**Background**

Workshops that build large camera-piloted (FPV) quadcopters for long flights and lifting buy their frames bare and fit their own motors, electronics and battery. They need a frame with landing legs that takes drives from several suppliers. About 2,000 a year are wanted. It is a middle-priced product: cost matters, but a bent or twisted frame costs the builder more.

**Goals**

- Carry 17-inch propellers, with 760 mm between opposite motors.
- Carry a rated load of 10 kg at the hub. Full thrust is twice that, shared by four motors.
- An arm's tip rises by no more than 5 mm at full thrust.
- A foot withstands 50 N sideways in any direction.
- At least 150 mm stays free under the hub for slung loads.
- The motor seats come out level with each other without adjustment.
- Electronics can be reached with the arms left in place. One arm or leg can be replaced with hand tools.

**Constraints**

- Bare mass: 700 g at most.
- Motors: four M3 or M4 screws on bolt circles of 19 to 30 mm; three wires each, up to 4 mm thick, guarded along the arm.
- Flight stack: M3 at 30.5 x 30.5 mm, boards up to 45 mm square, 15 mm tall.
- Camera: 19 mm wide, tall and deep, M2 side screws, tilting up by at least 20 degrees.
- Video transmitter: M2 at 20 x 20 mm or M3 at 30.5 x 30.5 mm, with an SMA antenna socket.
- Battery: 8S pack on top, held by 20 mm webbing, clear of anything hard.
- Outdoor use, in damp air and on rough ground, with constant vibration.

The maker is a general workshop with machining, sheet work, moulding, printing and assembly, and buys castings, extrusions, composites, rubber goods and standard parts from outside.

**Design reasoning**

## What the propellers and the load ask

Opposite motors 760 mm apart stand 537 mm from their neighbours. Discs of 432 mm then clear each other by 105 mm.

Ten kilograms are 98 N, so full thrust is 98 x 2 / 4 = 49 N a motor. The second load case is a foot that catches on the ground: 50 N sideways, 187 mm below the arm, twists it with 9.4 N m. A landing on one leg puts up to the whole 98 N under one arm.

## Main choices

| Question | Chosen | Alternative, and why it loses |
|---|---|---|
| Arm | Carbon tube, 18 mm outside, 16 mm inside | A flat carbon arm 25 mm wide must be 11 mm thick to be as stiff. It has five times the section and leaves the wires outside |
| Tube joint | Clamp with keys in the tube's wall | A cross bolt of 3 mm leaves 6.5 mm on either side in the bore; three 4 mm wires make a bundle of 8.6 mm and must be split round it |
| Legs | Under the motors | Legs at the arm roots stand 84 mm apart. With the centre of mass 200 mm up, the craft tips at 12 degrees, against 53 degrees |

Legs under the motors also leave the space below the hub free. The price is that landings bend the arms.

## An arm that stays straight

The tube leaves its root clamp 300 mm from the motor axis. At full thrust:

- Moment: 49 x 0.3005 = 14.7 N m.
- Tip rise at 70 GPa: 49 x 300.5³ / (3 x 70,000 x 1,936) = 3.3 mm.
- A 16 mm tube with the same wall rises 4.8 mm and leaves almost nothing for the joints.

The weakest section lies at the keyways. If the whole moment reached it, its section modulus of about 142 mm³ would give 104 MPa. The whole 98 N under one leg gives 208 MPa. The tube bears 600 MPa along its length, so stiffness settles its size.

## Four motor seats in one plane

Four bolts at 580 N squeeze each end of the tube. With a friction of 0.15 they hold about 0.15 x 2 x 2,320 N x 9 mm = 6.3 N m, short of the 9.4 N m from a caught foot. At the motor end the ears lean on heels that take part of the bolt force, so friction holds less there. So each clamp half has a moulded key in a 5 x 12 mm keyway, 0.04 mm tight. Two keys alone carry the twist at 550 N each, or 81 MPa over their straight flanks of 6.8 x 1 mm.

All four keyways of a tube are routed in one set-up. They set the motor seat parallel to the plates, and the keys leave 14.2 mm of the bore free for wires.

## Roots between two plates

Two plates of 2 mm lie 26 mm apart. They take the root's 15.4 N m as a pull and a push of 15.4 / 0.028 = 550 N. Eight M3 screws on each side press at 830 N each; with a friction of 0.15 they hold 1,000 N before anything slips. A landing on one leg doubles the force to 1,100 N; the screws may then slip by their clearance and bear on the holes' edges. That tilts the motor seat, so the joint misses this load. Before release a tightening has to be found at which each screw, even after the nylon has crept, presses at more than 1,100 / (8 x 0.15) = 917 N; the creep, the friction, and how far above that the inserts hold in damp nylon, have to be tested.

The same half clamp serves over and under the tube. The halves stay 0.5 mm apart, so the bolts squeeze the tube and not each other.

## Motor and leg on one axis

An upper shell carries the motor and a lower tray carries the leg; together they grip the tube. An M3 head across a 4.2 mm slot bears on only 3.2 mm², which would crush nylon. A carbon plate under the seat takes the heads.

The leg is a carbon tube of 8 mm with a 4 mm bore. A 50 N push gives 180 MPa at the socket's mouth, 169.5 mm up. At the cross hole for its clip it gives about 240 MPa, before the peak at the hole's edge. The leg is a light press in a reamed socket 19.5 mm deep, and a spring clip locks it.

## Hub, camera and battery

The stack screws reach 23 mm above the bottom plate, and 19 mm above their nuts. A 45 mm board's corner stays nearly 10 mm from the tubes' open ends, where the wires come out.

Rubber pads of 3 mm keep the pack above clamp screw heads of 1.65 mm. The same screws hold the top plate to the standoffs, 4 mm deep in their threads: cap heads there would be as high as the pads, touch a centred pack longer than 290 mm, and could pierce a cell and start a fire. At full thrust, with 98 N on a pad, the strip of plate below it, 23 mm wide between screws 58 mm apart, sees about 55 MPa.

Camera cheeks stand in slots in both plates. Their shoulders are 0.1 mm taller than the standoffs, so the plates pinch them and they can't rattle.

## Pieces and how they are made

| Piece | Count | Material | Process, and what it asks |
|---|---|---|---|
| Top and bottom plate | 1 each | 2 mm carbon-epoxy | Routed; one outline but for a notch in the top plate's nose, round inner corners |
| Camera cheek, motor plate | 2, 4 | the same | Routed in one set-up |
| Arm tube | 4 | Roll-wrapped carbon | Sawn, keyways routed; alike at both ends |
| Leg | 4 | Pultruded carbon, ground | Sawn, chamfered, cross-drilled |
| Root clamp | 8 | PA6-GF30 | Moulded; draft, cored bosses |
| Motor mount, mount base | 4 each | PA6-GF30 | Moulded; 2.4 mm walls, leg socket reamed |
| Leg clip | 4 | Stainless spring steel 301 | Bent in one plane |
| Standoff | 6 | Aluminium 6061-T6 | Turned from 6 mm bar, anodised |
| Battery pad | 2 | EPDM | Die-cut, self-adhesive |

The router runs the carbon at the cutting data for phenolic laminate. At 8,000 to 16,000 mouldings a year, tools pay for themselves against milling the same hollow shapes.

Bought parts are M3 screws, lock nuts and brass inserts, and 2.9 mm thread-forming screws. Root and pinch joints share one bolt, M3 x 14.

## Wires, assembly and service

Phase wires run from an outlet beside the motor through the tube to the stack. The bore's mouths are countersunk so that they don't cut the insulation. Carbon conducts, so the builder's boards need grommets of their own.

1. Standoffs and stack screws go on the bottom plate.
2. Each arm is closed and tightened by itself, then screwed to the bottom plate.
3. Cheeks, top plate and pads follow.
4. Legs are pressed in and their clips swung home.

The top plate comes off from above, with 38 screws, while the arms stay clamped and aligned. An arm then comes out with eight screws from below. A drift through the shaft hole drives out a broken leg once its clip is off and the motor removed.

## Check against the brief

| Target | Verdict |
|---|---|
| 17-inch propellers, 760 mm | Met: 105 mm between discs |
| 10 kg, double thrust | Tube and screws hold at full thrust by calculation, as long as creep leaves each root screw 460 of its 830 N; that and the clamps in damp nylon to be tested. Missed in a hard landing on one leg, which can make the root screws slip |
| Tip rise 5 mm | Tube 3.3 mm; clamps and plates add to it, to be tested |
| 50 N at a foot | To be tested: about 240 MPa at the leg's hole, an estimated 50 to 75 MPa in the base |
| 150 mm under the hub | Met: 170 mm under the screw heads |
| Level seats | Set by the keys; angle to be measured |
| 700 g | Planned at 570 g; a sum by pieces is nearer 625 g; to be weighed |
| Motor screws | Slots met. M4 cap heads on circles under 20.6 mm can't pass straight through the base: at 19 mm they reach in to 6 mm from the axis, the way only to 6.8, so they must go in further out and be slid inward along the slots. That and access for the driver on circles under 21 mm to be tested |
| Stack and transmitter | Met: 19 mm of screw above the nuts; both transmitter patterns and an SMA hole |
| Camera tilt 20 degrees | Met: slot gives 35; a 19 mm square housing turned about its middle spans 24.4 of 26 mm at 20 |
| Battery | Met for packs up to 330 mm long: slots for 20 mm webbing, pack 1.35 mm above all screw heads before the rubber gives. A longer centred pack meets the antenna socket |
| Wires guarded | Met: 8.6 mm bundle in 14.2 mm |
| Service | Met for stack and arms, but 38 screws to reach the stack is slow; pressing in a new leg with hand tools to be tested |
| Damp, rough ground, vibration | Not shown: lock nuts and thread lock secure the M3 screws, but corrosion of screws and standoffs against carbon, wear of the bare leg ends and loosening of the base screws have to be tested |
| Middle price | Not costed |

The weak spots stay open. Nylon creeps, so bolt force falls with time and the keys must then carry the twist; whether they bear 81 MPa when damp must be known before release. The cross hole weakens the leg: the peak at its edge is still to be worked out, and a leg that fails at 50 N needs a smaller hole or a larger outside diameter. On the smallest motor circle the clip must be swung out before a driver reaches the screws. There are 120 screws in all, which cost mass and assembly time. The model doesn't have the higher tightening that a landing on one leg asks of the root screws: they are still at 830 N.

design.py (build123d, millimetres) builds the pieces and their assembly, and ends with product, the parts list, where each made piece names the folder of its shop programs. Its other words: bodies: what moves as one, the first standing still; joins: how the copies of a body hold; flexible: thin and springy; order: each copy with the way it comes from, and how far; part_of: the larger machine; carries: the load of its use; yearly: how many are made in a year; spec: the ratings, loads, sizes and flows of such a product; tools: tool points with their payload; tolerances: datums, sizes and fits that matter, by piece.

FILE: design.py
"""Bare carbon frame of a 17-inch FPV quadcopter, 760 mm between opposite motors, on four stick legs.

It is sold without motors, boards, cables and battery; it has their seats and the ways for their wires.
"""

import functools
import math

from build123d import *


# Layout; the nose points to -y
WHEELBASE = 760
ARM_ANGLE = 44
AXIS_Z = 187  # the arm tubes over the floor
ROOT_INSET = 315  # from the motor axis to the middle of the root clamp
BODY_GAP = 26
SHEET = 2
RATED_KG, THRUST_RATIO = 10, 2  # the rated load, and the motors' full thrust as a multiple of it
RATED_N = round(RATED_KG * 9.81)

# Materials
# The laminate is T300 carbon in epoxy, with 3K twill faces. Plates: 0/90/+-45, 45 GPa and 500 MPa. Arm tubes: roll-wrapped, 60% at 0 degrees and
# the rest at +-45 and 90, 70 GPa and 600 MPa along the tube. Legs: pultruded, 100 GPa and 800 MPa. Legs are ground outside to +0/-0.02.
CARBON = "phenolic laminate"
NYLON = "PA6-GF30"

# Screws and their holes
M3, M3_PITCH, TAPPING_D = 3, 0.5, 2.9
M3_CORE = M3 - M3_PITCH
CLAMP_BOLT_L, CLAMP_SCREW_L, STACK_SCREW_L, STANDOFF_SCREW_L, TAPPING_L = 14, 6, 25, 8, 9.5
M2_CLEAR, M3_CLEAR, M4_SLOT = 2.2, 3.4, 4.2
NUT_AF = 5.7  # traps for M3 lock nuts; a cap head turns freely in them
INSERT_D, INSERT_L, INSERT_HOLE = 4, 4, 5  # M3 heat-set inserts, and the depth of their holes
PILOT, PILOT_POINT = 2.3, 1.2  # cored holes of the thread-forming screws

# Plates
HUB_HALF, HUB_Y = 60, 56
RAIL_HALF, DECK_HALF = 36, 26.5
NOSE_Y, TAIL_Y = -155, 185
FRONT_RAIL_Y, REAR_RAIL_Y = -108, 137
BAY_HALF, BAY_Y, HORN_CHAMFER = 12.5, -149.5, 3
NOTCH_HALF, NOTCH_Y = 3.5, -143
OUTLINE_R, WINDOW_R = 2, 1.2
STRAP_X, STRAP_W = 28.5, 4.4  # slots for 20 mm battery straps
STRAP_SPANS = [(-108, -70), (70, 138)]
SIDE_SLOT_X, SIDE_SLOT_W, CENTRE_SLOT_W = 54.7, 3.4, 7.5
SLOT_Y, SLOT_L = 22, 23
HUB_WINDOW = [(17.5, -33), (27.5, -25), (27.5, 25), (17.5, 33)]
FRONT_WINDOW = [(10, -99), (16, -99), (19.5, -95), (19.5, -80), (10, -72)]
REAR_WINDOW = [(10, 79), (19.5, 86), (19.5, 106), (15, 111), (10, 111)]
NOSE_WINDOW = [(2.5, -134), (2.5, -125), (10.5, -120), (10.5, -116)]
TAIL_WINDOW_AT, TAIL_WINDOW = (14.5, 152), (19, 13)
ROOT_WINDOW = (7, 6)
LOWER_WINDOW_AT, LOWER_WINDOW = (15.5, 67), (14, 21)
LOWER_TAIL_WINDOW_AT, LOWER_TAIL_WINDOW = (14.5, 164), (13, 14)
NOSE_TIE_AT, NOSE_TIE_L, NOSE_TIE_W = (10, -144.5), 6, 3
RAIL_HOLE_X, RAIL_HOLE_Y = 33.3, (-96, 124)
SMA_D, SMA_Y, SMA_SCREWS = 6.5, 171, 14  # SMA antenna bulkhead
STACK_PITCH = 30.5  # standard M3 flight stack pattern
VTX_Y, VTX_PITCH = 118, 20  # video transmitter, M2 at 20 x 20 and M3 at the stack's pitch

# Standoffs
STANDOFF_D = 6
STANDOFF_CHAMFER, STANDOFF_SINK = 0.3, 3.4
STANDOFF_THREAD, STANDOFF_HOLE = 8, 10  # depths at each end
STANDOFFS = [(side * x, y) for x, y in ((21, -149), (9.5, 180), (17.5, 180)) for side in (1, -1)]

# Camera cheeks
CAMERA_GAP = 19.2  # 19 mm micro FPV camera with M2 side screws
CHEEK_Y, CHEEK_FRONT = -131, 11
CHEEK_BACK, CHEEK_CHAMFER = 15, 5
TAB_L, TAB_R, TAB_RELIEF = 9, 0.5, 2.4
TAB_SLOT_L, TAB_SLOT_W, DOG_BONE = 9.1, 2.2, 4  # cross slots at both ends free the tabs' corners
CHEEK_PINCH = 0.1  # the shoulders are so much taller than the standoffs, and the plates spring against them
PIVOT_AHEAD, TILT_R, TILT_ARC = 5, 8, 70  # pivot hole and the slot that sets the camera's tilt

# Battery pads
PAD_L, PAD_W, PAD_R, PAD_Y = 47, 23, 1, 58.5
PAD_T = 3  # keeps the pack off the screw heads of the root clamps

# Arm tubes
TUBE_D = 18
TUBE_WALL, TUBE_SINK = 1, 0.4  # the bore's mouths are countersunk, so that they don't cut the motor wires
TUBE_ROOT, TUBE_TIP = -23.5, -35  # the ends, from the root clamp's middle and from the motor axis
TUBE_L = ROOT_INSET - TUBE_ROOT + TUBE_TIP
KEYWAY_L, KEYWAY_W, KEYWAY_INSET = 12, 5, 10  # four keyways in one plane set the motor seat parallel to the plates
KEY_TIGHT, KEY_END_PLAY, KEY_H, KEY_LEAD = 0.04, 0.2, 1.9, 0.3  # a key in every clamp half fills its keyway from flank to flank

# All mouldings
DRAFT, PIN_DRAFT, SHUT_DRAFT = 1, 0.5, 3
WALL, RIB = 2.4, 2
COLLAR_R = TUBE_D / 2 + WALL
CLAMP_GAP = 0.5
BORE_LEAD, BORE_LEAD_H = 0.3, 2.5  # the bore opens toward the split, so that it can't nip the tube

# Root clamps; x runs out along the arm, z from the tube's axis toward the plate
ROOT_NOSE, ROOT_BACK, ROOT_HALF = 14.5, 1.3, 19.2
FLANK_SET = 4.4  # the flanks pass this far outside the wing screws
SCREW_ROW, SCREW_X = 9, 9.5
WING_X, WING_Y, INNER_X = 3, 16, -19
ROOT_SCREWS = [(x, side * y) for x, y in ((SCREW_X, SCREW_ROW), (WING_X, WING_Y), (-SCREW_X, SCREW_ROW), (INNER_X, SCREW_ROW)) for side in (1, -1)]
ROOT_BOLTS = [(x, side * y) for x, y in ((-2.5, 12.3), (-14, 14.5)) for side in (1, -1)]  # they close the clamp, under the plates
INSERT_BOSS, BOLT_BOSS, BOLT_SEAT, BOLT_WEB = 8.2, 9.6, 4.4, 8
WING_CORE, WING_CORE_DEPTH, CROSS_RIB = 3, 8.5, 3
ROOT_CORES = [(x, side * y) for x, y in ((10.5, 11.6), (-8.5, 11.8)) for side in (1, -1)]  # they core the wall under two pairs of inserts
ROOT_CORE_D, ROOT_CORE_H = 2, 6
TONGUE, TONGUE_H, TONGUE_PLAY = 4, 3, 0.4  # tight along the arm and free across it, it carries the shear over the split
LOCATOR_HOLE, LOCATOR_D, LOCATOR_CORE, LOCATOR_H = 6, 5.8, 3, 1.2  # a ring on each half finds its place on the plate

# Motor mounts; x runs out along the arm from the motor axis, z from the tube's axis
MOUNT_HALF, MOUNT_END = 18.5, 19.5
MOUNT_CHAMFER, MOUNT_CORNER_R, MOUNT_EDGE_R = 5, 4, 1.5
SEAT_H, TRAY_H = 13, 7
BLEND_X, BLEND_L, NECK_END = -22, 17, -59
BLEND_END_HALF, BLEND_END_R = 10, 9  # the shoulders run out inside the collar
BORE_END, CONE_TIP_R = -32, 2  # the collar closes in a cone behind the tube
EAR_X, EAR_L, EAR_HALF, EAR_R = -47, 21, 17, 1.5
UPPER_EAR, LOWER_EAR = 8.5, 6.5
PINCH_PITCH, PINCH_Y = 10, 12.3
PINCH_SCREWS = [(EAR_X + i * PINCH_PITCH / 2, y) for i in (1, -1) for y in (PINCH_Y, -PINCH_Y)]
HEAD_SEAT_D, HEAD_SEAT = 5.9, 5.2
NUT_SEAT = 3.6
HEEL_Y, HEEL_W, HEEL_GAP = 16, 1.5, 0.2  # as the screws draw up, the ears come to lean on a heel at their outer edge, and bend no further
RELIEF_X, RELIEF_RAMP = -26, 2.5  # where the collar's closing gap runs out
EAR_CORE_D, EAR_CORE_H = 3, 3.6
MOTOR_CIRCLES = (19, 30)  # standard motor bolt circles from 19 to 30 mm, M3 or M4
SHAFT_HOLE = 6.5
OUTLET_X, OUTLET_W, OUTLET_R = -21, 13.5, 5.5
BASE_SCREW_Y, BASE_BOSS, BASE_PILOT_DEPTH = 13, 6, 9.5
BASE_SCREWS = [(0, BASE_SCREW_Y), (0, -BASE_SCREW_Y)]
SPIGOT_D, SPIGOT_H, SPIGOT_PLAY, SPIGOT_TAPER = 5, 1, 0.1, 5
WELL_D, WELL_FLOOR, WELL_PAD = 6.2, 3, 9.6
ACCESS_W, ACCESS_CIRCLES = 7.4, (21, 30)  # drains, and the way of screws and driver to the motor with the base in place

# Motor plates lie under the seats and spread the motor screws' force over the nylon
MOTOR_PLATE, MOTOR_PLATE_R, MOTOR_PLATE_HOLE, MOTOR_PLATE_NOTCH = 29.6, 4.2, 8.5, 6.8
MOTOR_PLATE_Z = SEAT_H - WALL - SHEET

# Legs stand on the motor axes
LEG_D = 8
LEG_WALL, LEG_LEAD = 2, 0.9
SOCKET_BORE, BORE_STOCK, SOCKET_LEAD = 7.97, 0.08, 0.5  # reamed for a light press; a drift through the shaft hole drives a broken leg out
SOCKET_D, SOCKET_MOUTH, SOCKET_FLOOR, REAM_SHORT = 13.2, -17.5, 2, 0.6
GUSSET_REACH, GUSSET_LAND, SPINE_H = 10.5, 1.5, 3
STEADY_NECK, STEADY_D, STEADY_H, STEADY_BORE = 9.8, 8.4, 1.8, 5  # the socket rises into the motor plate, which takes the leg's side loads
LEG_L = AXIS_Z + SOCKET_FLOOR
WIRE_D, CLIP_HALF, CLIP_L, CLIP_LEAN = 1.5, 5.3, 37, 23  # all four legs have a clip
CLIP_R, CLIP_GAP, CLIP_POINT = 2.25, 2.8, 0.5
CLIP_PRELOAD = 1  # degrees that each wire is bent further in than it sits
CLIP_HOLE, CLIP_SINK = 1.9, 2.4
CLIP_X, CLIP_Z = CLIP_L * math.sin(math.radians(CLIP_LEAN)), -9
CLIP_HOLE_Z = AXIS_Z + CLIP_Z - CLIP_L * math.cos(math.radians(CLIP_LEAN))
HOOK_L, HOOK_W, HOOK_END, HOOK_PLAY = 7, 6, 12, 0.2  # the clip's bar lies in a hook under the base

# Places
TOP_Z = AXIS_Z + BODY_GAP / 2
BOTTOM_Z = AXIS_Z - BODY_GAP / 2 - SHEET
CHEEK_X = (CAMERA_GAP + SHEET) / 2
MOTOR_XY = WHEELBASE / 2 * math.cos(math.radians(45))
HEADINGS = [ARM_ANGLE, 180 - ARM_ANGLE, 180 + ARM_ANGLE, -ARM_ANGLE]
MOTORS = [Location((i * MOTOR_XY, j * MOTOR_XY), heading) for (i, j), heading in zip(((1, 1), (-1, 1), (-1, -1), (1, -1)), HEADINGS)]
ROOTS = [motor * Pos(-ROOT_INSET, 0) for motor in MOTORS]
UP = (Align.CENTER, Align.CENTER, Align.MIN)
DOWN = (Align.CENTER, Align.CENTER, Align.MAX)
FLIP = Rot(180, 0, 0)


def tan(degrees):
    return math.tan(math.radians(degrees))


def both_sides(x, y):
    return [(x, y), (-x, y)]


def square(pitch, y=0):
    return [(i * pitch / 2, y + j * pitch / 2) for i, j in ((1, 1), (-1, 1), (-1, -1), (1, -1))]


def at_roots(points):
    """Points of a root clamp, as they lie on the plates at all four arms."""
    return [tuple((root * Pos(*point)).position)[:2] for root in ROOTS for point in points]


def symmetric(half):
    """A whole outline from its +x half."""
    return half + [(-x, y) for x, y in reversed(half)]


def rounded(points, radius):
    with BuildSketch(mode=Mode.PRIVATE) as shape:
        Polygon(*points, align=None)
        fillet(shape.vertices(), radius)
    return shape.sketch


def post(foot_d, height, draft=DRAFT):
    """A round boss or core pin that stands on z = 0 and narrows upward."""
    return Solid.make_cone(foot_d / 2, foot_d / 2 - height * tan(draft), height)


# Carbon plates; their edges are broken in the making and drawn sharp


def plate_blank(notch):
    """What both plates share: outline, strap slots, slots for the cheeks' tabs and screw holes."""
    step = RAIL_HALF - DECK_HALF
    shoulder = HUB_Y + HUB_HALF - RAIL_HALF
    half = [(BAY_HALF, BAY_Y), (BAY_HALF + HORN_CHAMFER, NOSE_Y), (DECK_HALF - HORN_CHAMFER, NOSE_Y), (DECK_HALF, NOSE_Y + HORN_CHAMFER),
            (DECK_HALF, FRONT_RAIL_Y - step), (RAIL_HALF, FRONT_RAIL_Y), (RAIL_HALF, -shoulder), (HUB_HALF, -HUB_Y),
            (HUB_HALF, HUB_Y), (RAIL_HALF, shoulder), (RAIL_HALF, REAR_RAIL_Y), (DECK_HALF, REAR_RAIL_Y + step), (DECK_HALF, TAIL_Y)]
    with BuildSketch(mode=Mode.PRIVATE) as blank:
        add(rounded(symmetric(notch + half), OUTLINE_R))
        for start, end in STRAP_SPANS:
            with Locations(*both_sides(STRAP_X, (start + end) / 2)):
                SlotOverall(end - start, STRAP_W, rotation=90, mode=Mode.SUBTRACT)
        with GridLocations(2 * SIDE_SLOT_X, 2 * SLOT_Y, 2, 2):
            SlotOverall(SLOT_L, SIDE_SLOT_W, rotation=90, mode=Mode.SUBTRACT)
        with GridLocations(0, 2 * SLOT_Y, 1, 2):
            RectangleRounded(CENTRE_SLOT_W, SLOT_L, WINDOW_R, mode=Mode.SUBTRACT)
        with Locations(*both_sides(CHEEK_X, CHEEK_Y)):
            Rectangle(TAB_SLOT_W, TAB_SLOT_L - TAB_SLOT_W, mode=Mode.SUBTRACT)
            with GridLocations(0, TAB_SLOT_L - TAB_SLOT_W, 1, 2):
                SlotOverall(DOG_BONE, TAB_SLOT_W, mode=Mode.SUBTRACT)
        with Locations(*at_roots(ROOT_SCREWS), *STANDOFFS):
            Circle(M3_CLEAR / 2, mode=Mode.SUBTRACT)
    return blank.sketch


def make_top_plate():
    with BuildPart() as plate:
        with BuildSketch():
            add(plate_blank([(NOTCH_HALF, NOTCH_Y), (NOTCH_HALF, BAY_Y)]))
            for corners in (HUB_WINDOW, FRONT_WINDOW, REAR_WINDOW):
                window = rounded(corners, WINDOW_R)
                add([window, window.mirror(Plane.YZ)], mode=Mode.SUBTRACT)
            add(rounded(symmetric(NOSE_WINDOW), WINDOW_R), mode=Mode.SUBTRACT)
            with Locations(*both_sides(*TAIL_WINDOW_AT)):
                RectangleRounded(*TAIL_WINDOW, WINDOW_R, mode=Mode.SUBTRACT)
            with Locations(*at_roots([(0, 0)])):
                RectangleRounded(*ROOT_WINDOW, WINDOW_R, mode=Mode.SUBTRACT)
            with Locations((0, SMA_Y)):
                Circle(SMA_D / 2, mode=Mode.SUBTRACT)
            with Locations(*both_sides(SMA_SCREWS / 2, SMA_Y), *[at for y in RAIL_HOLE_Y for at in both_sides(RAIL_HOLE_X, y)]):
                Circle(M2_CLEAR / 2, mode=Mode.SUBTRACT)
        extrude(amount=SHEET)
    return plate.part


def make_bottom_plate():
    with BuildPart() as plate:
        with BuildSketch():
            add(plate_blank([]))
            with GridLocations(2 * LOWER_WINDOW_AT[0], 2 * LOWER_WINDOW_AT[1], 2, 2):
                RectangleRounded(*LOWER_WINDOW, OUTLINE_R, mode=Mode.SUBTRACT)
            with Locations(*both_sides(*LOWER_TAIL_WINDOW_AT)):
                RectangleRounded(*LOWER_TAIL_WINDOW, OUTLINE_R, mode=Mode.SUBTRACT)
            with Locations(*both_sides(*NOSE_TIE_AT)):
                SlotOverall(NOSE_TIE_L, NOSE_TIE_W, rotation=90, mode=Mode.SUBTRACT)
            with Locations(*square(STACK_PITCH), *square(STACK_PITCH, VTX_Y)):
                Circle(M3_CLEAR / 2, mode=Mode.SUBTRACT)
            with Locations(*square(VTX_PITCH, VTX_Y)):
                Circle(M2_CLEAR / 2, mode=Mode.SUBTRACT)
            with Locations(*at_roots([(0, 0)])):
                Circle(LOCATOR_HOLE / 2, mode=Mode.SUBTRACT)
        extrude(amount=SHEET)
    return plate.part


def make_camera_cheek():
    """Lies flat: x toward the tail, y upright, the origin between the two tabs."""
    high = (BODY_GAP + CHEEK_PINCH) / 2
    with BuildPart() as cheek:
        with BuildSketch():
            add(rounded([(-CHEEK_FRONT, -high), (CHEEK_BACK - CHEEK_CHAMFER, -high), (CHEEK_BACK, CHEEK_CHAMFER - high),
                         (CHEEK_BACK, high - CHEEK_CHAMFER), (CHEEK_BACK - CHEEK_CHAMFER, high), (-CHEEK_FRONT, high)], WINDOW_R))
            RectangleRounded(TAB_L, BODY_GAP + 2 * SHEET, TAB_R)
            with GridLocations(TAB_L + TAB_RELIEF, 2 * high, 2, 2):
                Circle(TAB_RELIEF / 2, mode=Mode.SUBTRACT)  # reliefs let the shoulders seat on the plates
            with Locations((-PIVOT_AHEAD, 0)):
                Circle(M2_CLEAR / 2, mode=Mode.SUBTRACT)
            SlotArc(Edge.make_circle(TILT_R, Plane((-PIVOT_AHEAD, 0, 0)), -TILT_ARC / 2, TILT_ARC / 2), M2_CLEAR, mode=Mode.SUBTRACT)
        extrude(amount=SHEET)
    return cheek.part


def motor_slots(circles, width):
    """Four diagonal slots, from one bolt circle to another."""
    with BuildSketch(mode=Mode.PRIVATE) as slots:
        with PolarLocations(sum(circles) / 4, 4, 45):
            SlotCenterToCenter((circles[1] - circles[0]) / 2, width)
    return slots.sketch


def make_motor_plate():
    """Alike on all sides and faces; two of its notches lie round the bosses in the motor mount."""
    with BuildPart() as plate:
        with BuildSketch():
            RectangleRounded(MOTOR_PLATE, MOTOR_PLATE, MOTOR_PLATE_R)
            with PolarLocations(BASE_SCREW_Y + MOTOR_PLATE_NOTCH / 2, 4):
                SlotCenterToCenter(MOTOR_PLATE_NOTCH, MOTOR_PLATE_NOTCH, mode=Mode.SUBTRACT)
            Circle(MOTOR_PLATE_HOLE / 2, mode=Mode.SUBTRACT)
            add(motor_slots(MOTOR_CIRCLES, M4_SLOT), mode=Mode.SUBTRACT)
        extrude(amount=SHEET)
    return plate.part


def make_battery_pad():
    with BuildPart() as pad:
        with BuildSketch():
            RectangleRounded(PAD_L, PAD_W, PAD_R)
        extrude(amount=PAD_T)
    return pad.part


def make_standoff():
    with BuildPart() as standoff:
        Cylinder(STANDOFF_D / 2, BODY_GAP, align=UP)
        chamfer(standoff.edges().filter_by(GeomType.CIRCLE), STANDOFF_CHAMFER)
        with Locations(Pos(0, 0, BODY_GAP), FLIP):
            CounterSinkHole(M3 / 2, STANDOFF_SINK / 2, STANDOFF_THREAD, 90)
            Hole(M3_CORE / 2, STANDOFF_HOLE)
    return standoff.part


# Tubes and wire


def make_arm_tube():
    """Alike at both ends, so that it fits either way round."""
    with BuildPart() as tube:
        with BuildSketch(Plane.YZ):
            Circle(TUBE_D / 2)
            Circle(TUBE_D / 2 - TUBE_WALL, mode=Mode.SUBTRACT)
        extrude(amount=TUBE_L)
        chamfer(tube.edges().filter_by(GeomType.CIRCLE).group_by(SortBy.RADIUS)[0], TUBE_SINK)
        with BuildSketch():
            with Locations((KEYWAY_INSET, 0), (TUBE_L - KEYWAY_INSET, 0)):
                SlotOverall(KEYWAY_L, KEYWAY_W)
        extrude(amount=TUBE_D, both=True, mode=Mode.SUBTRACT)
    return tube.part


def make_leg():
    with BuildPart() as leg:
        with BuildSketch():
            Circle(LEG_D / 2)
            Circle(LEG_D / 2 - LEG_WALL, mode=Mode.SUBTRACT)
        extrude(amount=LEG_L)
        chamfer(leg.edges().group_by(Axis.Z)[-1].sort_by(SortBy.RADIUS)[-1], LEG_LEAD)
        with Locations(*[Plane((0, side * LEG_D / 2, CLIP_HOLE_Z), z_dir=(0, side, 0)) for side in (1, -1)]):
            CounterSinkHole(CLIP_HOLE / 2, CLIP_SINK / 2, LEG_D / 2, 90)
    return leg.part


def make_leg_clip():
    """An open loop of spring wire. Its bar lies in the base's hook; swung in, its pointed tips ride over the round leg and spring into the hole."""
    tip = CLIP_GAP / 2
    with BuildPart() as clip:
        with BuildLine(Plane.YZ) as path:
            FilletPolyline((tip, -CLIP_L), (CLIP_HALF, -CLIP_L), (CLIP_HALF, 0), (-CLIP_HALF, 0), (-CLIP_HALF, -CLIP_L), (-tip, -CLIP_L), radius=CLIP_R)
        with BuildSketch(Plane((0, tip, -CLIP_L), z_dir=(0, 1, 0))):
            Circle(WIRE_D / 2)
        sweep(path=path.wire())
        chamfer([face.edge() for face in clip.faces().filter_by(GeomType.PLANE)], CLIP_POINT)
    return clip.part


# Mouldings. Each stands on its split face; its skin is the side that looks away from the tube.


def tube_seat(start, end, split_z, key_x):
    """The room of the tube in half a clamp, eased at the split, with a key left hanging from its crown."""
    radius = TUBE_D / 2
    with BuildPart(mode=Mode.PRIVATE) as key:
        with BuildSketch(Plane.XY.offset(radius - KEY_H)):
            with Locations((key_x, 0)):
                SlotOverall(KEYWAY_L - KEY_END_PLAY, KEYWAY_W + KEY_TIGHT)
        extrude(amount=2 * KEY_H)
        chamfer(key.edges().group_by(Axis.Z)[0], KEY_LEAD)
    with BuildPart(mode=Mode.PRIVATE) as seat:
        with BuildSketch(Plane.YZ.offset(start)):
            Circle(radius)
            Polygon(*symmetric([(radius + BORE_LEAD, split_z), (radius - 2 * BORE_LEAD, split_z + BORE_LEAD_H)]), align=None)
        extrude(amount=end - start)
        add(key.part, mode=Mode.SUBTRACT)
    return seat.part


def nut_traps(places, seat_z):
    """Six-sided pockets, from their seats upward."""
    with BuildPart(mode=Mode.PRIVATE) as traps:
        with BuildSketch(Plane.XY.offset(seat_z)):
            with Locations(*places):
                RegularPolygon(NUT_AF / 2, 6, major_radius=False)
        extrude(amount=COLLAR_R, taper=-PIN_DRAFT)
    return traps.part


def pilot_pin(depth):
    """The cored hole of a thread-forming screw, from z = 0 upward."""
    straight = depth - PILOT_POINT
    with BuildPart(mode=Mode.PRIVATE) as pin:
        add(post(PILOT, straight, PIN_DRAFT))
        with Locations((0, 0, straight)):
            Cone(PILOT / 2 - straight * tan(PIN_DRAFT), PILOT / 4, PILOT_POINT, align=UP)
    return pin.part


def root_nose(inset):
    """Plan of the root clamp's arrow head, whose flanks lie at 45 degrees; with inset, of the pocket in it."""
    flank = WING_X + WING_Y + (FLANK_SET - inset) * math.sqrt(2)
    back, front, wide = ROOT_BACK + inset, ROOT_NOSE - inset, ROOT_HALF - inset
    half = [(back, wide), (flank - wide, wide), (front, flank - front)]
    return [(x, -y) for x, y in half] + half[::-1]


@functools.cache
def root_clamp_skin():
    """A half pipe with a walled nose, eight bosses that bear on the plate, four pockets for the bolts, and ribs between them."""
    split_face, plate_face = Plane.XY.offset(CLAMP_GAP / 2), Plane.XY.offset(BODY_GAP / 2)
    height = (BODY_GAP - CLAMP_GAP) / 2
    with BuildPart(mode=Mode.PRIVATE) as skin:
        with BuildSketch(split_face):
            Polygon(*root_nose(0), align=None)
        extrude(amount=height, taper=DRAFT)
        with BuildSketch(plate_face):
            Polygon(*root_nose(WALL), align=None)
        extrude(amount=WALL - height, taper=DRAFT, mode=Mode.SUBTRACT)
        with BuildSketch(Plane.YZ.offset(TUBE_ROOT)):
            Circle(COLLAR_R)
        extrude(amount=ROOT_NOSE - RIB - TUBE_ROOT)
        for x, way in ((TUBE_ROOT, 1), (ROOT_NOSE, -1)):
            split(bisect_by=Plane((x, 0, 0), z_dir=(way, 0, -tan(SHUT_DRAFT))))
        with BuildSketch(split_face):
            with Locations((-SCREW_X, 0), (INNER_X, 0)):
                Rectangle(CROSS_RIB, 2 * SCREW_ROW)
        extrude(amount=height, taper=PIN_DRAFT)
        for places, boss in ((ROOT_SCREWS, INSERT_BOSS), (ROOT_BOLTS, BOLT_BOSS)):
            with Locations(*[(x, y, CLAMP_GAP / 2) for x, y in places]):
                add(post(boss, height, PIN_DRAFT))
        # Webs from each bolt's boss to the two inserts beside it
        with BuildSketch(split_face):
            for x, y in ROOT_BOLTS:
                for u, v in sorted(ROOT_SCREWS, key=lambda at: math.dist(at, (x, y)))[:2]:
                    with Locations(((x + u) / 2, (y + v) / 2)):
                        Rectangle(math.dist((x, y), (u, v)), BOLT_WEB, rotation=math.degrees(math.atan2(v - y, u - x)))
        extrude(amount=height, taper=PIN_DRAFT)
        with Locations((0, 0, TUBE_D / 2)):
            add(post(LOCATOR_D, (BODY_GAP - TUBE_D) / 2 + LOCATOR_H, PIN_DRAFT))
        chamfer(skin.edges().group_by(Axis.Z)[-1], KEY_LEAD)
        split(bisect_by=split_face)
        add(nut_traps(ROOT_BOLTS, BOLT_SEAT), mode=Mode.SUBTRACT)
        with Locations(*[(x, y, BODY_GAP / 2) for x, y in ROOT_SCREWS]):
            Cylinder(INSERT_D / 2, INSERT_HOLE, align=DOWN, mode=Mode.SUBTRACT)
        with Locations(*[Pos(WING_X, y, BODY_GAP / 2) * FLIP for y in (WING_Y, -WING_Y)]):
            add(post(WING_CORE, WING_CORE_DEPTH), mode=Mode.SUBTRACT)
        with Locations((0, 0, COLLAR_R)):
            add(post(LOCATOR_CORE, COLLAR_R, -DRAFT), mode=Mode.SUBTRACT)
    return skin.part


def make_root_clamp():
    """The same half lies under and over each tube. The halves nowhere butt, so all four bolts squeeze the tube; each one's tongue fits the other's pocket."""
    with BuildPart() as clamp:
        add(root_clamp_skin())
        add(tube_seat(TUBE_ROOT, ROOT_NOSE, CLAMP_GAP / 2, TUBE_ROOT + KEYWAY_INSET), mode=Mode.SUBTRACT)
        with Locations(*ROOT_BOLTS):
            add(post(M3_CLEAR, BOLT_SEAT, PIN_DRAFT), mode=Mode.SUBTRACT)
        with Locations(*ROOT_CORES):
            add(post(ROOT_CORE_D, ROOT_CORE_H), mode=Mode.SUBTRACT)
        with Locations((WING_X, WING_Y, CLAMP_GAP / 2)):
            Box(TONGUE + KEY_TIGHT, TONGUE, TONGUE_H, align=DOWN)
        chamfer(clamp.edges().group_by(Axis.Z)[0], KEY_LEAD)
        with Locations((WING_X, -WING_Y, CLAMP_GAP / 2)):
            Box(TONGUE, TONGUE + TONGUE_PLAY, TONGUE_H, align=UP, mode=Mode.SUBTRACT)
    return clamp.part


def mount_section(x, half, height, radius):
    with BuildSketch(Plane.YZ.offset(x), mode=Mode.PRIVATE) as section:
        Trapezoid(2 * half, height, 90 - DRAFT, align=(Align.CENTER, Align.MIN))
        fillet(section.vertices().group_by(Axis.Y)[-1], radius)
    return section.sketch


def mount_head(height, inset=0):
    """Half of the mount's head, whose shoulders curve in to the collar; with inset, the room inside it."""
    half, end, edge = MOUNT_HALF - inset, MOUNT_END - inset, MOUNT_EDGE_R - inset / 4
    corner = MOUNT_CHAMFER - inset * (2 - math.sqrt(2))
    first, last = (half, height, edge), (BLEND_END_HALF - inset, BLEND_END_HALF - inset, BLEND_END_R - inset)
    with BuildPart(mode=Mode.PRIVATE) as head:
        with BuildSketch() as plan:
            Polygon((NECK_END, -half), (end - corner, -half), (end, corner - half), (end, half - corner), (end - corner, half), (NECK_END, half), align=None)
            fillet(plan.vertices().filter_by(lambda v: v.X > 0), MOUNT_CORNER_R - inset / 2)
        extrude(amount=height, taper=DRAFT)
        fillet(head.edges().group_by(Axis.Z)[-1], edge)
        split(bisect_by=Plane.YZ.offset(BLEND_X))
        sections = []
        for t in (0, 0.25, 0.5, 0.75, 1):
            ease = t * t * (2 - t)
            sections.append(mount_section(BLEND_X - t * (BLEND_L - inset / 2), *(a + (b - a) * ease for a, b in zip(first, last))))
        loft(sections)
    return head.part


def mount_body(height, ear):
    """Head, collar and ears of either half of the mount."""
    collar_end = BORE_END + (COLLAR_R - TUBE_D / 2) / 2
    with BuildPart(mode=Mode.PRIVATE) as body:
        with BuildSketch(Plane.YZ.offset(NECK_END)):
            Circle(COLLAR_R)
        extrude(amount=collar_end - NECK_END)
        with Locations(Plane.YZ.offset(collar_end)):
            Cone(COLLAR_R, CONE_TIP_R, COLLAR_R, align=UP)
        split(bisect_by=Plane.XY)
        split(bisect_by=Plane((NECK_END, 0, 0), z_dir=(1, 0, -tan(SHUT_DRAFT))))
        add(mount_head(height))
        with BuildSketch():
            with Locations((EAR_X, 0)):
                RectangleRounded(EAR_L, 2 * EAR_HALF, EAR_R)
        extrude(amount=ear, taper=DRAFT)
    return body.part


def mount_room(height, split_z):
    """The hollow of either half: the tube's seat, which opens into the head."""
    with BuildPart(mode=Mode.PRIVATE) as room:
        add(tube_seat(NECK_END, BORE_END, split_z, TUBE_TIP - KEYWAY_INSET))
        with Locations(Plane.YZ.offset(BORE_END)):
            Cone(TUBE_D / 2, CONE_TIP_R, TUBE_D / 2, align=UP)
        add(mount_head(height, WALL))
    return room.part


@functools.cache
def motor_mount_skin():
    with BuildPart(mode=Mode.PRIVATE) as skin:
        add(mount_body(SEAT_H, UPPER_EAR))
        with Locations(*[(x, y, HEAD_SEAT) for x, y in PINCH_SCREWS]):
            add(post(HEAD_SEAT_D, COLLAR_R, -DRAFT), mode=Mode.SUBTRACT)
    return skin.part


def make_motor_mount():
    ceiling = SEAT_H - WALL
    with BuildPart() as mount:
        add(motor_mount_skin())
        add(mount_room(ceiling, 0), mode=Mode.SUBTRACT)
        # Bosses for the base's screws, in one with the wall, with spigots that set the two halves to each other
        with Locations(*BASE_SCREWS):
            add(post(BASE_BOSS, ceiling, -DRAFT))
        with BuildSketch(Plane.XY.offset(ceiling)):
            with GridLocations(0, BASE_SCREW_Y + MOUNT_HALF - WALL / 2, 1, 2):
                Rectangle(SPIGOT_D, MOUNT_HALF - WALL / 2 - BASE_SCREW_Y)
        extrude(amount=-ceiling, taper=DRAFT)
        with Locations(*[Pos(x, y) * FLIP for x, y in BASE_SCREWS]):
            add(post(SPIGOT_D, SPIGOT_H, SPIGOT_TAPER))
        with Locations(*[(x, y, -SPIGOT_H) for x, y in BASE_SCREWS]):
            add(pilot_pin(BASE_PILOT_DEPTH), mode=Mode.SUBTRACT)
        # Motor seat and wire outlet
        with BuildSketch(Plane.XY.offset(SEAT_H)):
            Circle(SHAFT_HOLE / 2)
            add(motor_slots(MOTOR_CIRCLES, M4_SLOT))
            with Locations((OUTLET_X, 0)):
                RectangleRounded(OUTLET_W, OUTLET_W, OUTLET_R)
        extrude(amount=TRAY_H - SEAT_H, taper=-DRAFT, mode=Mode.SUBTRACT)
        # Ears
        with Locations(*PINCH_SCREWS):
            add(post(M3_CLEAR, HEAD_SEAT, PIN_DRAFT), mode=Mode.SUBTRACT)
        with Locations((EAR_X, PINCH_Y), (EAR_X, -PINCH_Y)):
            add(post(EAR_CORE_D, EAR_CORE_H), mode=Mode.SUBTRACT)
    return mount.part


def clamp_relief(width):
    """The step in the base's split face that leaves the collar its closing gap."""
    with BuildPart(mode=Mode.PRIVATE) as relief:
        with BuildSketch(Plane.XZ):
            Polygon((2 * NECK_END, 0), (RELIEF_X + RELIEF_RAMP, 0), (RELIEF_X, CLAMP_GAP), (2 * NECK_END, CLAMP_GAP), align=None)
        extrude(amount=width / 2, both=True)
    return relief.part


def leg_bore(reamed):
    """The socket's bore with its lead-in, in the base's coordinates: as cored with draft, or as reamed."""
    radius, mouth = SOCKET_BORE / 2, -SOCKET_MOUTH
    top = radius - BORE_STOCK
    foot = top - (mouth + SOCKET_FLOOR) * tan(PIN_DRAFT)
    with BuildPart(mode=Mode.PRIVATE) as bore:
        with BuildSketch(Plane.XZ):
            Polygon((0, -SOCKET_FLOOR), (foot, -SOCKET_FLOOR), (top, mouth - SOCKET_LEAD + top - radius), (radius + SOCKET_LEAD, mouth), (0, mouth), align=None)
        revolve(axis=Axis.Z)
        if reamed:
            with Locations((0, 0, REAM_SHORT - SOCKET_FLOOR)):
                Cylinder(radius, mouth + SOCKET_FLOOR, align=UP)
    return bore.part


def screw_wells():
    return [Pos(x, y, WELL_FLOOR) * post(WELL_D, -SOCKET_MOUTH, -DRAFT) for x, y in BASE_SCREWS]


def hook_lug():
    """The block from which the clip's hook is formed; it starts inside the tray."""
    with BuildPart(mode=Mode.PRIVATE) as lug:
        with BuildSketch(Plane.XY.offset(TRAY_H / 2)):
            with Locations((MOUNT_END - WALL - HOOK_PLAY - HOOK_L / 2, 0)):
                Rectangle(HOOK_L, HOOK_W)
        extrude(amount=HOOK_END - TRAY_H / 2, taper=SHUT_DRAFT)
    return lug.part


def hook_throat():
    """The bar's saddle and its way in over the toe, formed through a window in the floor."""
    radius, stem = (WIRE_D + HOOK_PLAY) / 2, CLIP_X - (WIRE_D + HOOK_PLAY) / 2
    saddle = -CLIP_Z - HOOK_PLAY / 2
    with BuildPart(mode=Mode.PRIVATE) as throat:
        with BuildSketch(Plane.XZ):
            Polygon((stem - saddle * tan(DRAFT), 0), (MOUNT_END, 0), (MOUNT_END, saddle), (stem, saddle), align=None)
            with Locations((CLIP_X, saddle)):
                Circle(radius)
        extrude(amount=HOOK_W, both=True)
        add(hook_lug(), mode=Mode.INTERSECT)
    return throat.part


def gussets(height, end_d):
    """Four gussets that stand on z = 0, between the ways to the motor screws, and run out inside a socket of end_d."""
    with BuildPart(mode=Mode.PRIVATE) as ribs:
        with BuildSketch():
            Rectangle(2 * SOCKET_D, WALL)
            Rectangle(WALL, 2 * SOCKET_D)
        extrude(amount=height, taper=DRAFT)
        Cone(GUSSET_REACH, end_d / 2 - SOCKET_LEAD, height, align=UP, mode=Mode.INTERSECT)
    return ribs.part


@functools.cache
def mount_base_skin():
    mouth = -SOCKET_MOUTH
    with BuildPart(mode=Mode.PRIVATE) as skin:
        add(mount_body(TRAY_H, LOWER_EAR))
        with Locations((0, 0, TRAY_H)):
            add(post(SOCKET_D, mouth - TRAY_H, PIN_DRAFT))
        with Locations((0, 0, TRAY_H)):
            add(gussets(mouth - GUSSET_LAND - TRAY_H, SOCKET_D))
        with BuildSketch(Plane.XY.offset(TRAY_H)):
            Rectangle(-BORE_END, RIB, align=(Align.MAX, Align.CENTER))
        extrude(amount=SPINE_H, taper=DRAFT)  # a spine from the socket to the collar
        add(hook_lug())
        add([nut_traps(PINCH_SCREWS, NUT_SEAT), *screw_wells()], mode=Mode.SUBTRACT)
    return skin.part


def make_mount_base(reamed=True):
    """Upside down: z points to the floor."""
    floor = TRAY_H - WALL
    with BuildPart() as base:
        add(mount_base_skin())
        add(mount_room(floor, CLAMP_GAP), mode=Mode.SUBTRACT)
        add(clamp_relief(2 * MOUNT_END), mode=Mode.SUBTRACT)
        # Heels of the ears
        with BuildSketch(Plane.XY.offset(HEEL_GAP)):
            with Locations((EAR_X, HEEL_Y), (EAR_X, -HEEL_Y)):
                Rectangle(EAR_L - 2 * EAR_R, HEEL_W)
        extrude(amount=CLAMP_GAP)
        # Pads over the screw wells, and gussets inside the tray
        with Locations(*BASE_SCREWS):
            add(post(WELL_PAD, floor + WALL / 2, -DRAFT))
        with Locations(Pos(0, 0, floor) * FLIP):
            add(gussets(floor + MOTOR_PLATE_Z, STEADY_NECK))
        add(screw_wells(), mode=Mode.SUBTRACT)
        with Locations(*BASE_SCREWS):
            add(post(SPIGOT_D + SPIGOT_PLAY, SPIGOT_H + 2 * SPIGOT_PLAY, SPIGOT_TAPER), mode=Mode.SUBTRACT)
            add(post(M3_CLEAR, WELL_FLOOR), mode=Mode.SUBTRACT)
        # The leg's socket narrows between the motor screws' heads, and ends in the motor plate
        with Locations(Pos(0, 0, floor) * FLIP):
            Cone(SOCKET_D / 2, STEADY_NECK / 2, floor + MOTOR_PLATE_Z, align=UP)
        with Locations(Pos(0, 0, -MOTOR_PLATE_Z) * FLIP):
            Cylinder(STEADY_D / 2, STEADY_H, align=UP)
        chamfer(base.edges().group_by(Axis.Z)[0], KEY_LEAD)
        with Locations(Pos(0, 0, -SOCKET_FLOOR) * FLIP):
            add(post(STEADY_BORE, SEAT_H, -PIN_DRAFT), mode=Mode.SUBTRACT)
        add(leg_bore(reamed), mode=Mode.SUBTRACT)
        # Ways to the motor screws, the clip's hook, and holes for the pinch screws
        with BuildSketch(Plane.XY.offset(TRAY_H)):
            add(motor_slots(ACCESS_CIRCLES, ACCESS_W))
        extrude(amount=-TRAY_H, taper=-PIN_DRAFT, mode=Mode.SUBTRACT)
        add(hook_throat(), mode=Mode.SUBTRACT)
        with Locations(*PINCH_SCREWS):
            add(post(M3_CLEAR, NUT_SEAT, PIN_DRAFT), mode=Mode.SUBTRACT)
    return base.part


# Standard parts


def make_cap_screw(d, length, head_d, key):
    """ISO 4762."""
    with BuildPart() as screw:
        Cylinder(head_d / 2, d, align=UP)
        chamfer(screw.edges().sort_by(Axis.Z)[-1], d / 12)
        Cylinder(d / 2, length, align=DOWN)
        with BuildSketch(Plane.XY.offset(d)):
            RegularPolygon(key / 2, 6, major_radius=False)
        extrude(amount=-0.55 * d, mode=Mode.SUBTRACT)
    return screw.part


def make_button_screw(length, head_d=5.7, head_h=1.65, rim=0.25, crown_d=2.6, key=2):
    """ISO 7380, M3."""
    with BuildPart() as screw:
        with BuildSketch(Plane.XZ):
            with BuildLine():
                Polyline((crown_d / 2, head_h), (0, head_h), (0, -length), (M3 / 2, -length), (M3 / 2, 0), (head_d / 2, 0), (head_d / 2, rim))
                RadiusArc((crown_d / 2, head_h), (head_d / 2, rim), M3)
            make_face()
        revolve(axis=Axis.Z)
        with BuildSketch(Plane.XY.offset(head_h)):
            RegularPolygon(key / 2, 6, major_radius=False)
        extrude(amount=rim - head_h, mode=Mode.SUBTRACT)
    return screw.part


def make_tapping_screw(length, head_d=5.5, head_h=2.4, point=2.3, tip_d=0.6, cross=(3, 0.7, 1.4)):
    """Pan-head screw for plastics, 2.9 mm, with a cross recess."""
    with BuildPart() as screw:
        Cylinder(head_d / 2, head_h, align=UP)
        fillet(screw.edges().sort_by(Axis.Z)[-1], head_h / 2)
        Cylinder(TAPPING_D / 2, length - point, align=DOWN)
        with Locations((0, 0, -length)):
            Cone(tip_d / 2, TAPPING_D / 2, point, align=UP)
        with Locations(*[Location((0, 0, head_h), turn) for turn in (0, 90)]):
            Box(*cross, align=DOWN, mode=Mode.SUBTRACT)
    return screw.part


def make_lock_nut(d, flats, hex_h, height):
    """ISO 10511."""
    with BuildPart() as nut:
        with BuildSketch():
            RegularPolygon(flats / 2, 6, major_radius=False)
        extrude(amount=hex_h)
        with Locations((0, 0, hex_h)):
            Cone(0.47 * flats, 0.4 * flats, height - hex_h, align=UP)
        Hole(d / 2)
    return nut.part


def make_insert():
    """Brass heat-set insert, M3; its knurl is not drawn."""
    with BuildPart() as insert:
        Cylinder(INSERT_D / 2, INSERT_L, align=DOWN)
        Hole(M3 / 2)
    return insert.part

if __name__ == "__main__":
    stations = [Pos(0, 0, AXIS_Z) * motor for motor in MOTORS]
    roots = [Pos(0, 0, AXIS_Z) * root for root in ROOTS]
    over, under = Pos(0, 0, TOP_Z + SHEET), Pos(0, 0, BOTTOM_Z)
    cheek, standoff, pad = make_camera_cheek(), make_standoff(), make_battery_pad()
    tube, clamp, mount, base = make_arm_tube(), make_root_clamp(), make_motor_mount(), make_mount_base()
    motor_plate, leg, clip = make_motor_plate(), make_leg(), make_leg_clip()
    clamp_screw, stack_screw, base_screw = make_button_screw(CLAMP_SCREW_L), make_button_screw(STACK_SCREW_L), make_tapping_screw(TAPPING_L)
    standoff_screw, bolt = make_cap_screw(M3, STANDOFF_SCREW_L, head_d=5.5, key=2.5), make_cap_screw(M3, CLAMP_BOLT_L, head_d=5.5, key=2.5)
    nut, insert = make_lock_nut(M3, flats=5.5, hex_h=2.4, height=4), make_insert()
    halves = [root * side for side in (FLIP, Pos()) for root in roots]
    assembly = Compound(children=[
        under * make_bottom_plate(),  # Bottom plate-1
        Pos(0, 0, TOP_Z) * make_top_plate(),  # Top plate-1
        *[Plane((x - SHEET / 2, CHEEK_Y, AXIS_Z), x_dir=(0, 1, 0), z_dir=(1, 0, 0)).location * cheek for x in (CHEEK_X, -CHEEK_X)],  # Camera cheek
        *[under * Pos(x, y, SHEET) * standoff for x, y in STANDOFFS],  # Standoff
        *[over * Pos(0, y) * pad for y in (PAD_Y, -PAD_Y)],  # Battery pad
        *[half * clamp for half in halves],  # Root clamp
        *[root * Pos(TUBE_ROOT, 0) * tube for root in roots],  # Arm tube
        *[station * mount for station in stations],  # Motor mount
        *[station * FLIP * base for station in stations],  # Mount base
        *[station * Pos(0, 0, MOTOR_PLATE_Z) * motor_plate for station in stations],  # Motor plate
        *[motor * leg for motor in MOTORS],  # Leg
        *[station * Pos(CLIP_X, 0, CLIP_Z) * Rot(0, CLIP_LEAN, 0) * clip for station in stations],  # Leg clip
        *[root * Pos(x, y, BOLT_SEAT) * bolt for root in roots for x, y in ROOT_BOLTS],  # Root bolt
        *[root * Pos(x, y, -BOLT_SEAT) * FLIP * nut for root in roots for x, y in ROOT_BOLTS],  # Root nut
        *[half * Pos(x, y, BODY_GAP / 2) * insert for half in halves for x, y in ROOT_SCREWS],  # Clamp insert
        *[half * Pos(x, y, BODY_GAP / 2 + SHEET) * clamp_screw for half in halves for x, y in ROOT_SCREWS],  # Clamp screw
        *[under * Pos(x, y) * FLIP * standoff_screw for x, y in STANDOFFS],  # Standoff screw
        *[over * Pos(x, y) * clamp_screw for x, y in STANDOFFS],  # Top screw
        *[under * Pos(x, y) * FLIP * stack_screw for x, y in square(STACK_PITCH)],  # Stack screw
        *[under * Pos(x, y, SHEET) * nut for x, y in square(STACK_PITCH)],  # Stack nut
        *[station * Pos(x, y, HEAD_SEAT) * bolt for station in stations for x, y in PINCH_SCREWS],  # Pinch screw
        *[station * Pos(x, y, -NUT_SEAT) * FLIP * nut for station in stations for x, y in PINCH_SCREWS],  # Pinch nut
        *[station * Pos(x, y, -WELL_FLOOR) * FLIP * base_screw for station in stations for x, y in BASE_SCREWS],  # Base screw
    ])


def copies(name, count, first=1):
    return [f"{name}-{n}" for n in range(first, first + count)]


def put(names, travel):
    """A step of assembly: from above, or from below if travel is negative."""
    return {"put": names, "from": [0, 0, math.copysign(1, travel)], "travel": abs(travel)}


def clamp_steps(n, way):
    """Half a root clamp gets its inserts."""
    return {"group": f"clamp {n}", "steps": [{"put": [f"Root clamp-{n}"]}, put(copies("Clamp insert", 8, 8 * n - 7), 10 * way)]}


def arm_steps(n):
    """An arm is closed and tightened by itself; the keys set its motor seat parallel to its root."""
    return [{"put": [f"Mount base-{n}"]},
            put([f"Motor plate-{n}"], 10),
            put([f"Arm tube-{n}"], 25),
            put([f"Motor mount-{n}"], 25),
            put(copies("Pinch nut", 4, 4 * n - 3), -15),
            put(copies("Pinch screw", 4, 4 * n - 3), 25),
            put(copies("Base screw", 2, 2 * n - 1), -25),
            clamp_steps(n, -1), put([f"@clamp {n}"], -25),
            clamp_steps(n + 4, 1), put([f"@clamp {n + 4}"], 25),
            put(copies("Root nut", 4, 4 * n - 3), -15),
            put(copies("Root bolt", 4, 4 * n - 3), 30)]


def clip_step(n):
    """The bar goes into its hook from outside, then the clip is swung in over the leg."""
    bar = MOTORS[n - 1] * Pos(CLIP_X, 0, AXIS_Z + CLIP_Z)
    return {"put": [f"Leg clip-{n}"], "turn": {"at": list(bar.position), "axis": list(bar.y_axis.direction), "angle": -CLIP_LEAN},
            "path": [[0, 0, 1], list(bar.x_axis.direction * 15)]}


def flanks(xs, width, zs, place):
    """The tolerance on both flanks of keys or keyways."""
    return [{"at": [x, side * width / 2, z], "place": place} for x in xs for z in zs for side in (1, -1)]


ARMS = range(1, 5)
KEY_Z = (TUBE_D - TUBE_WALL) / 2 - KEY_LEAD
KEY_PLACE, CUT_PLACE = 0.05, 0.03  # held closer than usual: moulded keys; keyways, the cheeks' shoulders and the standoffs' ends
CARBON_LOOK, LEG_LOOK = "#444444 plastic", "#303030 plastic"  # bare carbon: woven on plates and arms, pultruded on the legs
NYLON_LOOK, SCREW_LOOK = "#303030 plastic", "#404040 zinc flake"

# The frame is rigid and has no drives. The buyer's 8S pack lies on the pads and feeds the speed controller on the stack
# screws; three phase wires run through each tube and up through the mount's outlet to the motor on its seat.
product = {
    "name": "17-inch FPV quadcopter frame, 760 mm, with landing legs",
    "yearly": 2000,
    "part_of": "FPV quadcopter",
    "pieces": {
        "Bottom plate": {"folder": "bottom_plate", "material": CARBON, "finish": CARBON_LOOK},
        "Top plate": {"folder": "top_plate", "material": CARBON, "finish": CARBON_LOOK},
        "Camera cheek": {"folder": "camera_cheek", "material": CARBON, "finish": CARBON_LOOK},
        "Standoff": {"folder": "standoff", "material": "aluminium 6061-T6", "finish": "#383838 anodised"},
        "Battery pad": {"folder": "battery_pad", "material": "rubber EPDM", "finish": "#383838 rubber"},
        "Root clamp": {"folder": "root_clamp", "material": NYLON, "finish": NYLON_LOOK},
        "Arm tube": {"folder": "arm_tube", "material": CARBON, "finish": CARBON_LOOK},
        "Motor mount": {"folder": "motor_mount", "material": NYLON, "finish": NYLON_LOOK},
        "Mount base": {"folder": "mount_base", "material": NYLON, "finish": NYLON_LOOK},
        "Motor plate": {"folder": "motor_plate", "material": CARBON, "finish": CARBON_LOOK},
        "Leg": {"folder": "leg", "material": CARBON, "finish": LEG_LOOK},
        "Leg clip": {"folder": "leg_clip", "material": "stainless spring steel 301", "finish": "blackened steel", "flexible": True},
        "Root bolt": {"bought": f"ISO4762 M3x{CLAMP_BOLT_L}", "finish": SCREW_LOOK},
        "Root nut": {"bought": "ISO10511 M3", "finish": SCREW_LOOK},
        "Clamp insert": {"bought": f"INSERT M3x{INSERT_L}", "finish": "brass"},
        "Clamp screw": {"bought": f"ISO7380 M3x{CLAMP_SCREW_L}, thread lock", "finish": SCREW_LOOK},
        "Standoff screw": {"bought": f"ISO4762 M3x{STANDOFF_SCREW_L}, thread lock", "finish": SCREW_LOOK},
        "Top screw": {"bought": f"ISO7380 M3x{CLAMP_SCREW_L}, thread lock", "finish": SCREW_LOOK},  # low heads, clear of the pack
        "Stack screw": {"bought": f"ISO7380 M3x{STACK_SCREW_L}", "finish": SCREW_LOOK},
        "Stack nut": {"bought": "ISO10511 M3", "finish": SCREW_LOOK},
        "Pinch screw": {"bought": f"ISO4762 M3x{CLAMP_BOLT_L}", "finish": SCREW_LOOK},
        "Pinch nut": {"bought": "ISO10511 M3", "finish": SCREW_LOOK},
        "Base screw": {"bought": f"TAPPING {TAPPING_D}x{TAPPING_L}", "finish": SCREW_LOOK},
    },
    "bodies": {"frame": ["Bottom plate-1"]},
    "joins": [
        *[[pad, "Top plate-1", "glue"] for pad in copies("Battery pad", 2)],  # by their self-adhesive backing
        *[[insert, f"Root clamp-{n}", "press"] for n in range(1, 9) for insert in copies("Clamp insert", 8, 8 * n - 7)],  # set in hot
        *[[f"Leg-{n}", f"Mount base-{n}", "press"] for n in ARMS],
        *[[f"Leg-{n}", f"Leg clip-{n}", "snap"] for n in ARMS],
    ],
    # Root bolts and pinch screws are tightened crosswise to 0.35 N m above the running torque of their lock nuts, which the driver measures
    # (580 N each); clamp screws to 0.5 N m (830 N each). The top plate comes off, and each arm comes out, without opening a clamp.
    # Legs are pressed in from a nest, whose pin in the cross hole clocks them and takes only the right end.
    "order": [
        {"put": ["Bottom plate-1"]},
        put(copies("Standoff", 6), 20),
        put(copies("Standoff screw", 6), -15),
        put(copies("Stack screw", 4), -25),
        put(copies("Stack nut", 4), 25),
        *[step for n in ARMS for step in ({"group": f"arm {n}", "steps": arm_steps(n)}, put([f"@arm {n}"], 40), put(copies("Clamp screw", 8, 8 * n - 7), -15))],
        put(copies("Camera cheek", 2), 30),
        put(["Top plate-1"], 20),
        put(copies("Clamp screw", 32, 33), 15),
        put(copies("Top screw", 6), 15),
        put(copies("Battery pad", 2), 10),
        put(copies("Leg", 4), -25),
        *[clip_step(n) for n in ARMS],
    ],
    "tools": [{"on": "Bottom plate-1", "at": [0, 0, BOTTOM_Z], "payload_kg": RATED_KG}],
    "carries": [{"on": ["Top plate-1"], "newtons": RATED_N}],
    "tolerances": {
        "Arm tube": {"general": "ISO 2768-mK", "features": flanks((KEYWAY_INSET, TUBE_L - KEYWAY_INSET), KEYWAY_W, (KEY_Z, -KEY_Z), CUT_PLACE)},
        "Root clamp": {"features": flanks([TUBE_ROOT + KEYWAY_INSET], KEYWAY_W + KEY_TIGHT, [KEY_Z], KEY_PLACE)},
        **{half: {"features": flanks([TUBE_TIP - KEYWAY_INSET], KEYWAY_W + KEY_TIGHT, [KEY_Z], KEY_PLACE)} for half in ("Motor mount", "Mount base")},
        "Camera cheek": {"general": "ISO 2768-mK", "features": [{"at": [-TAB_L, side * (BODY_GAP + CHEEK_PINCH) / 2, SHEET / 2], "place": CUT_PLACE} for side in (1, -1)]},
        "Standoff": {"general": "ISO 2768-mK", "features": [{"at": [(STANDOFF_D + STANDOFF_SINK) / 4, 0, BODY_GAP], "place": CUT_PLACE}]},
    },
    "spec": {
        "grams": 570,
        "loads": [{"on": f"Motor mount-{n}", "newtons": RATED_N * THRUST_RATIO / len(MOTORS), "way": [0, 0, 1],
                   "at": list((motor * Pos(0, 0, AXIS_Z + SEAT_H)).position)} for n, motor in zip(ARMS, MOTORS)],
        "mates": [["Bottom plate-1", f"holes {STACK_PITCH}"], ["Bottom plate-1", f"holes {VTX_PITCH}"], ["Motor mount-1", f"PCD {MOTOR_CIRCLES[1]}"]],
    },
}
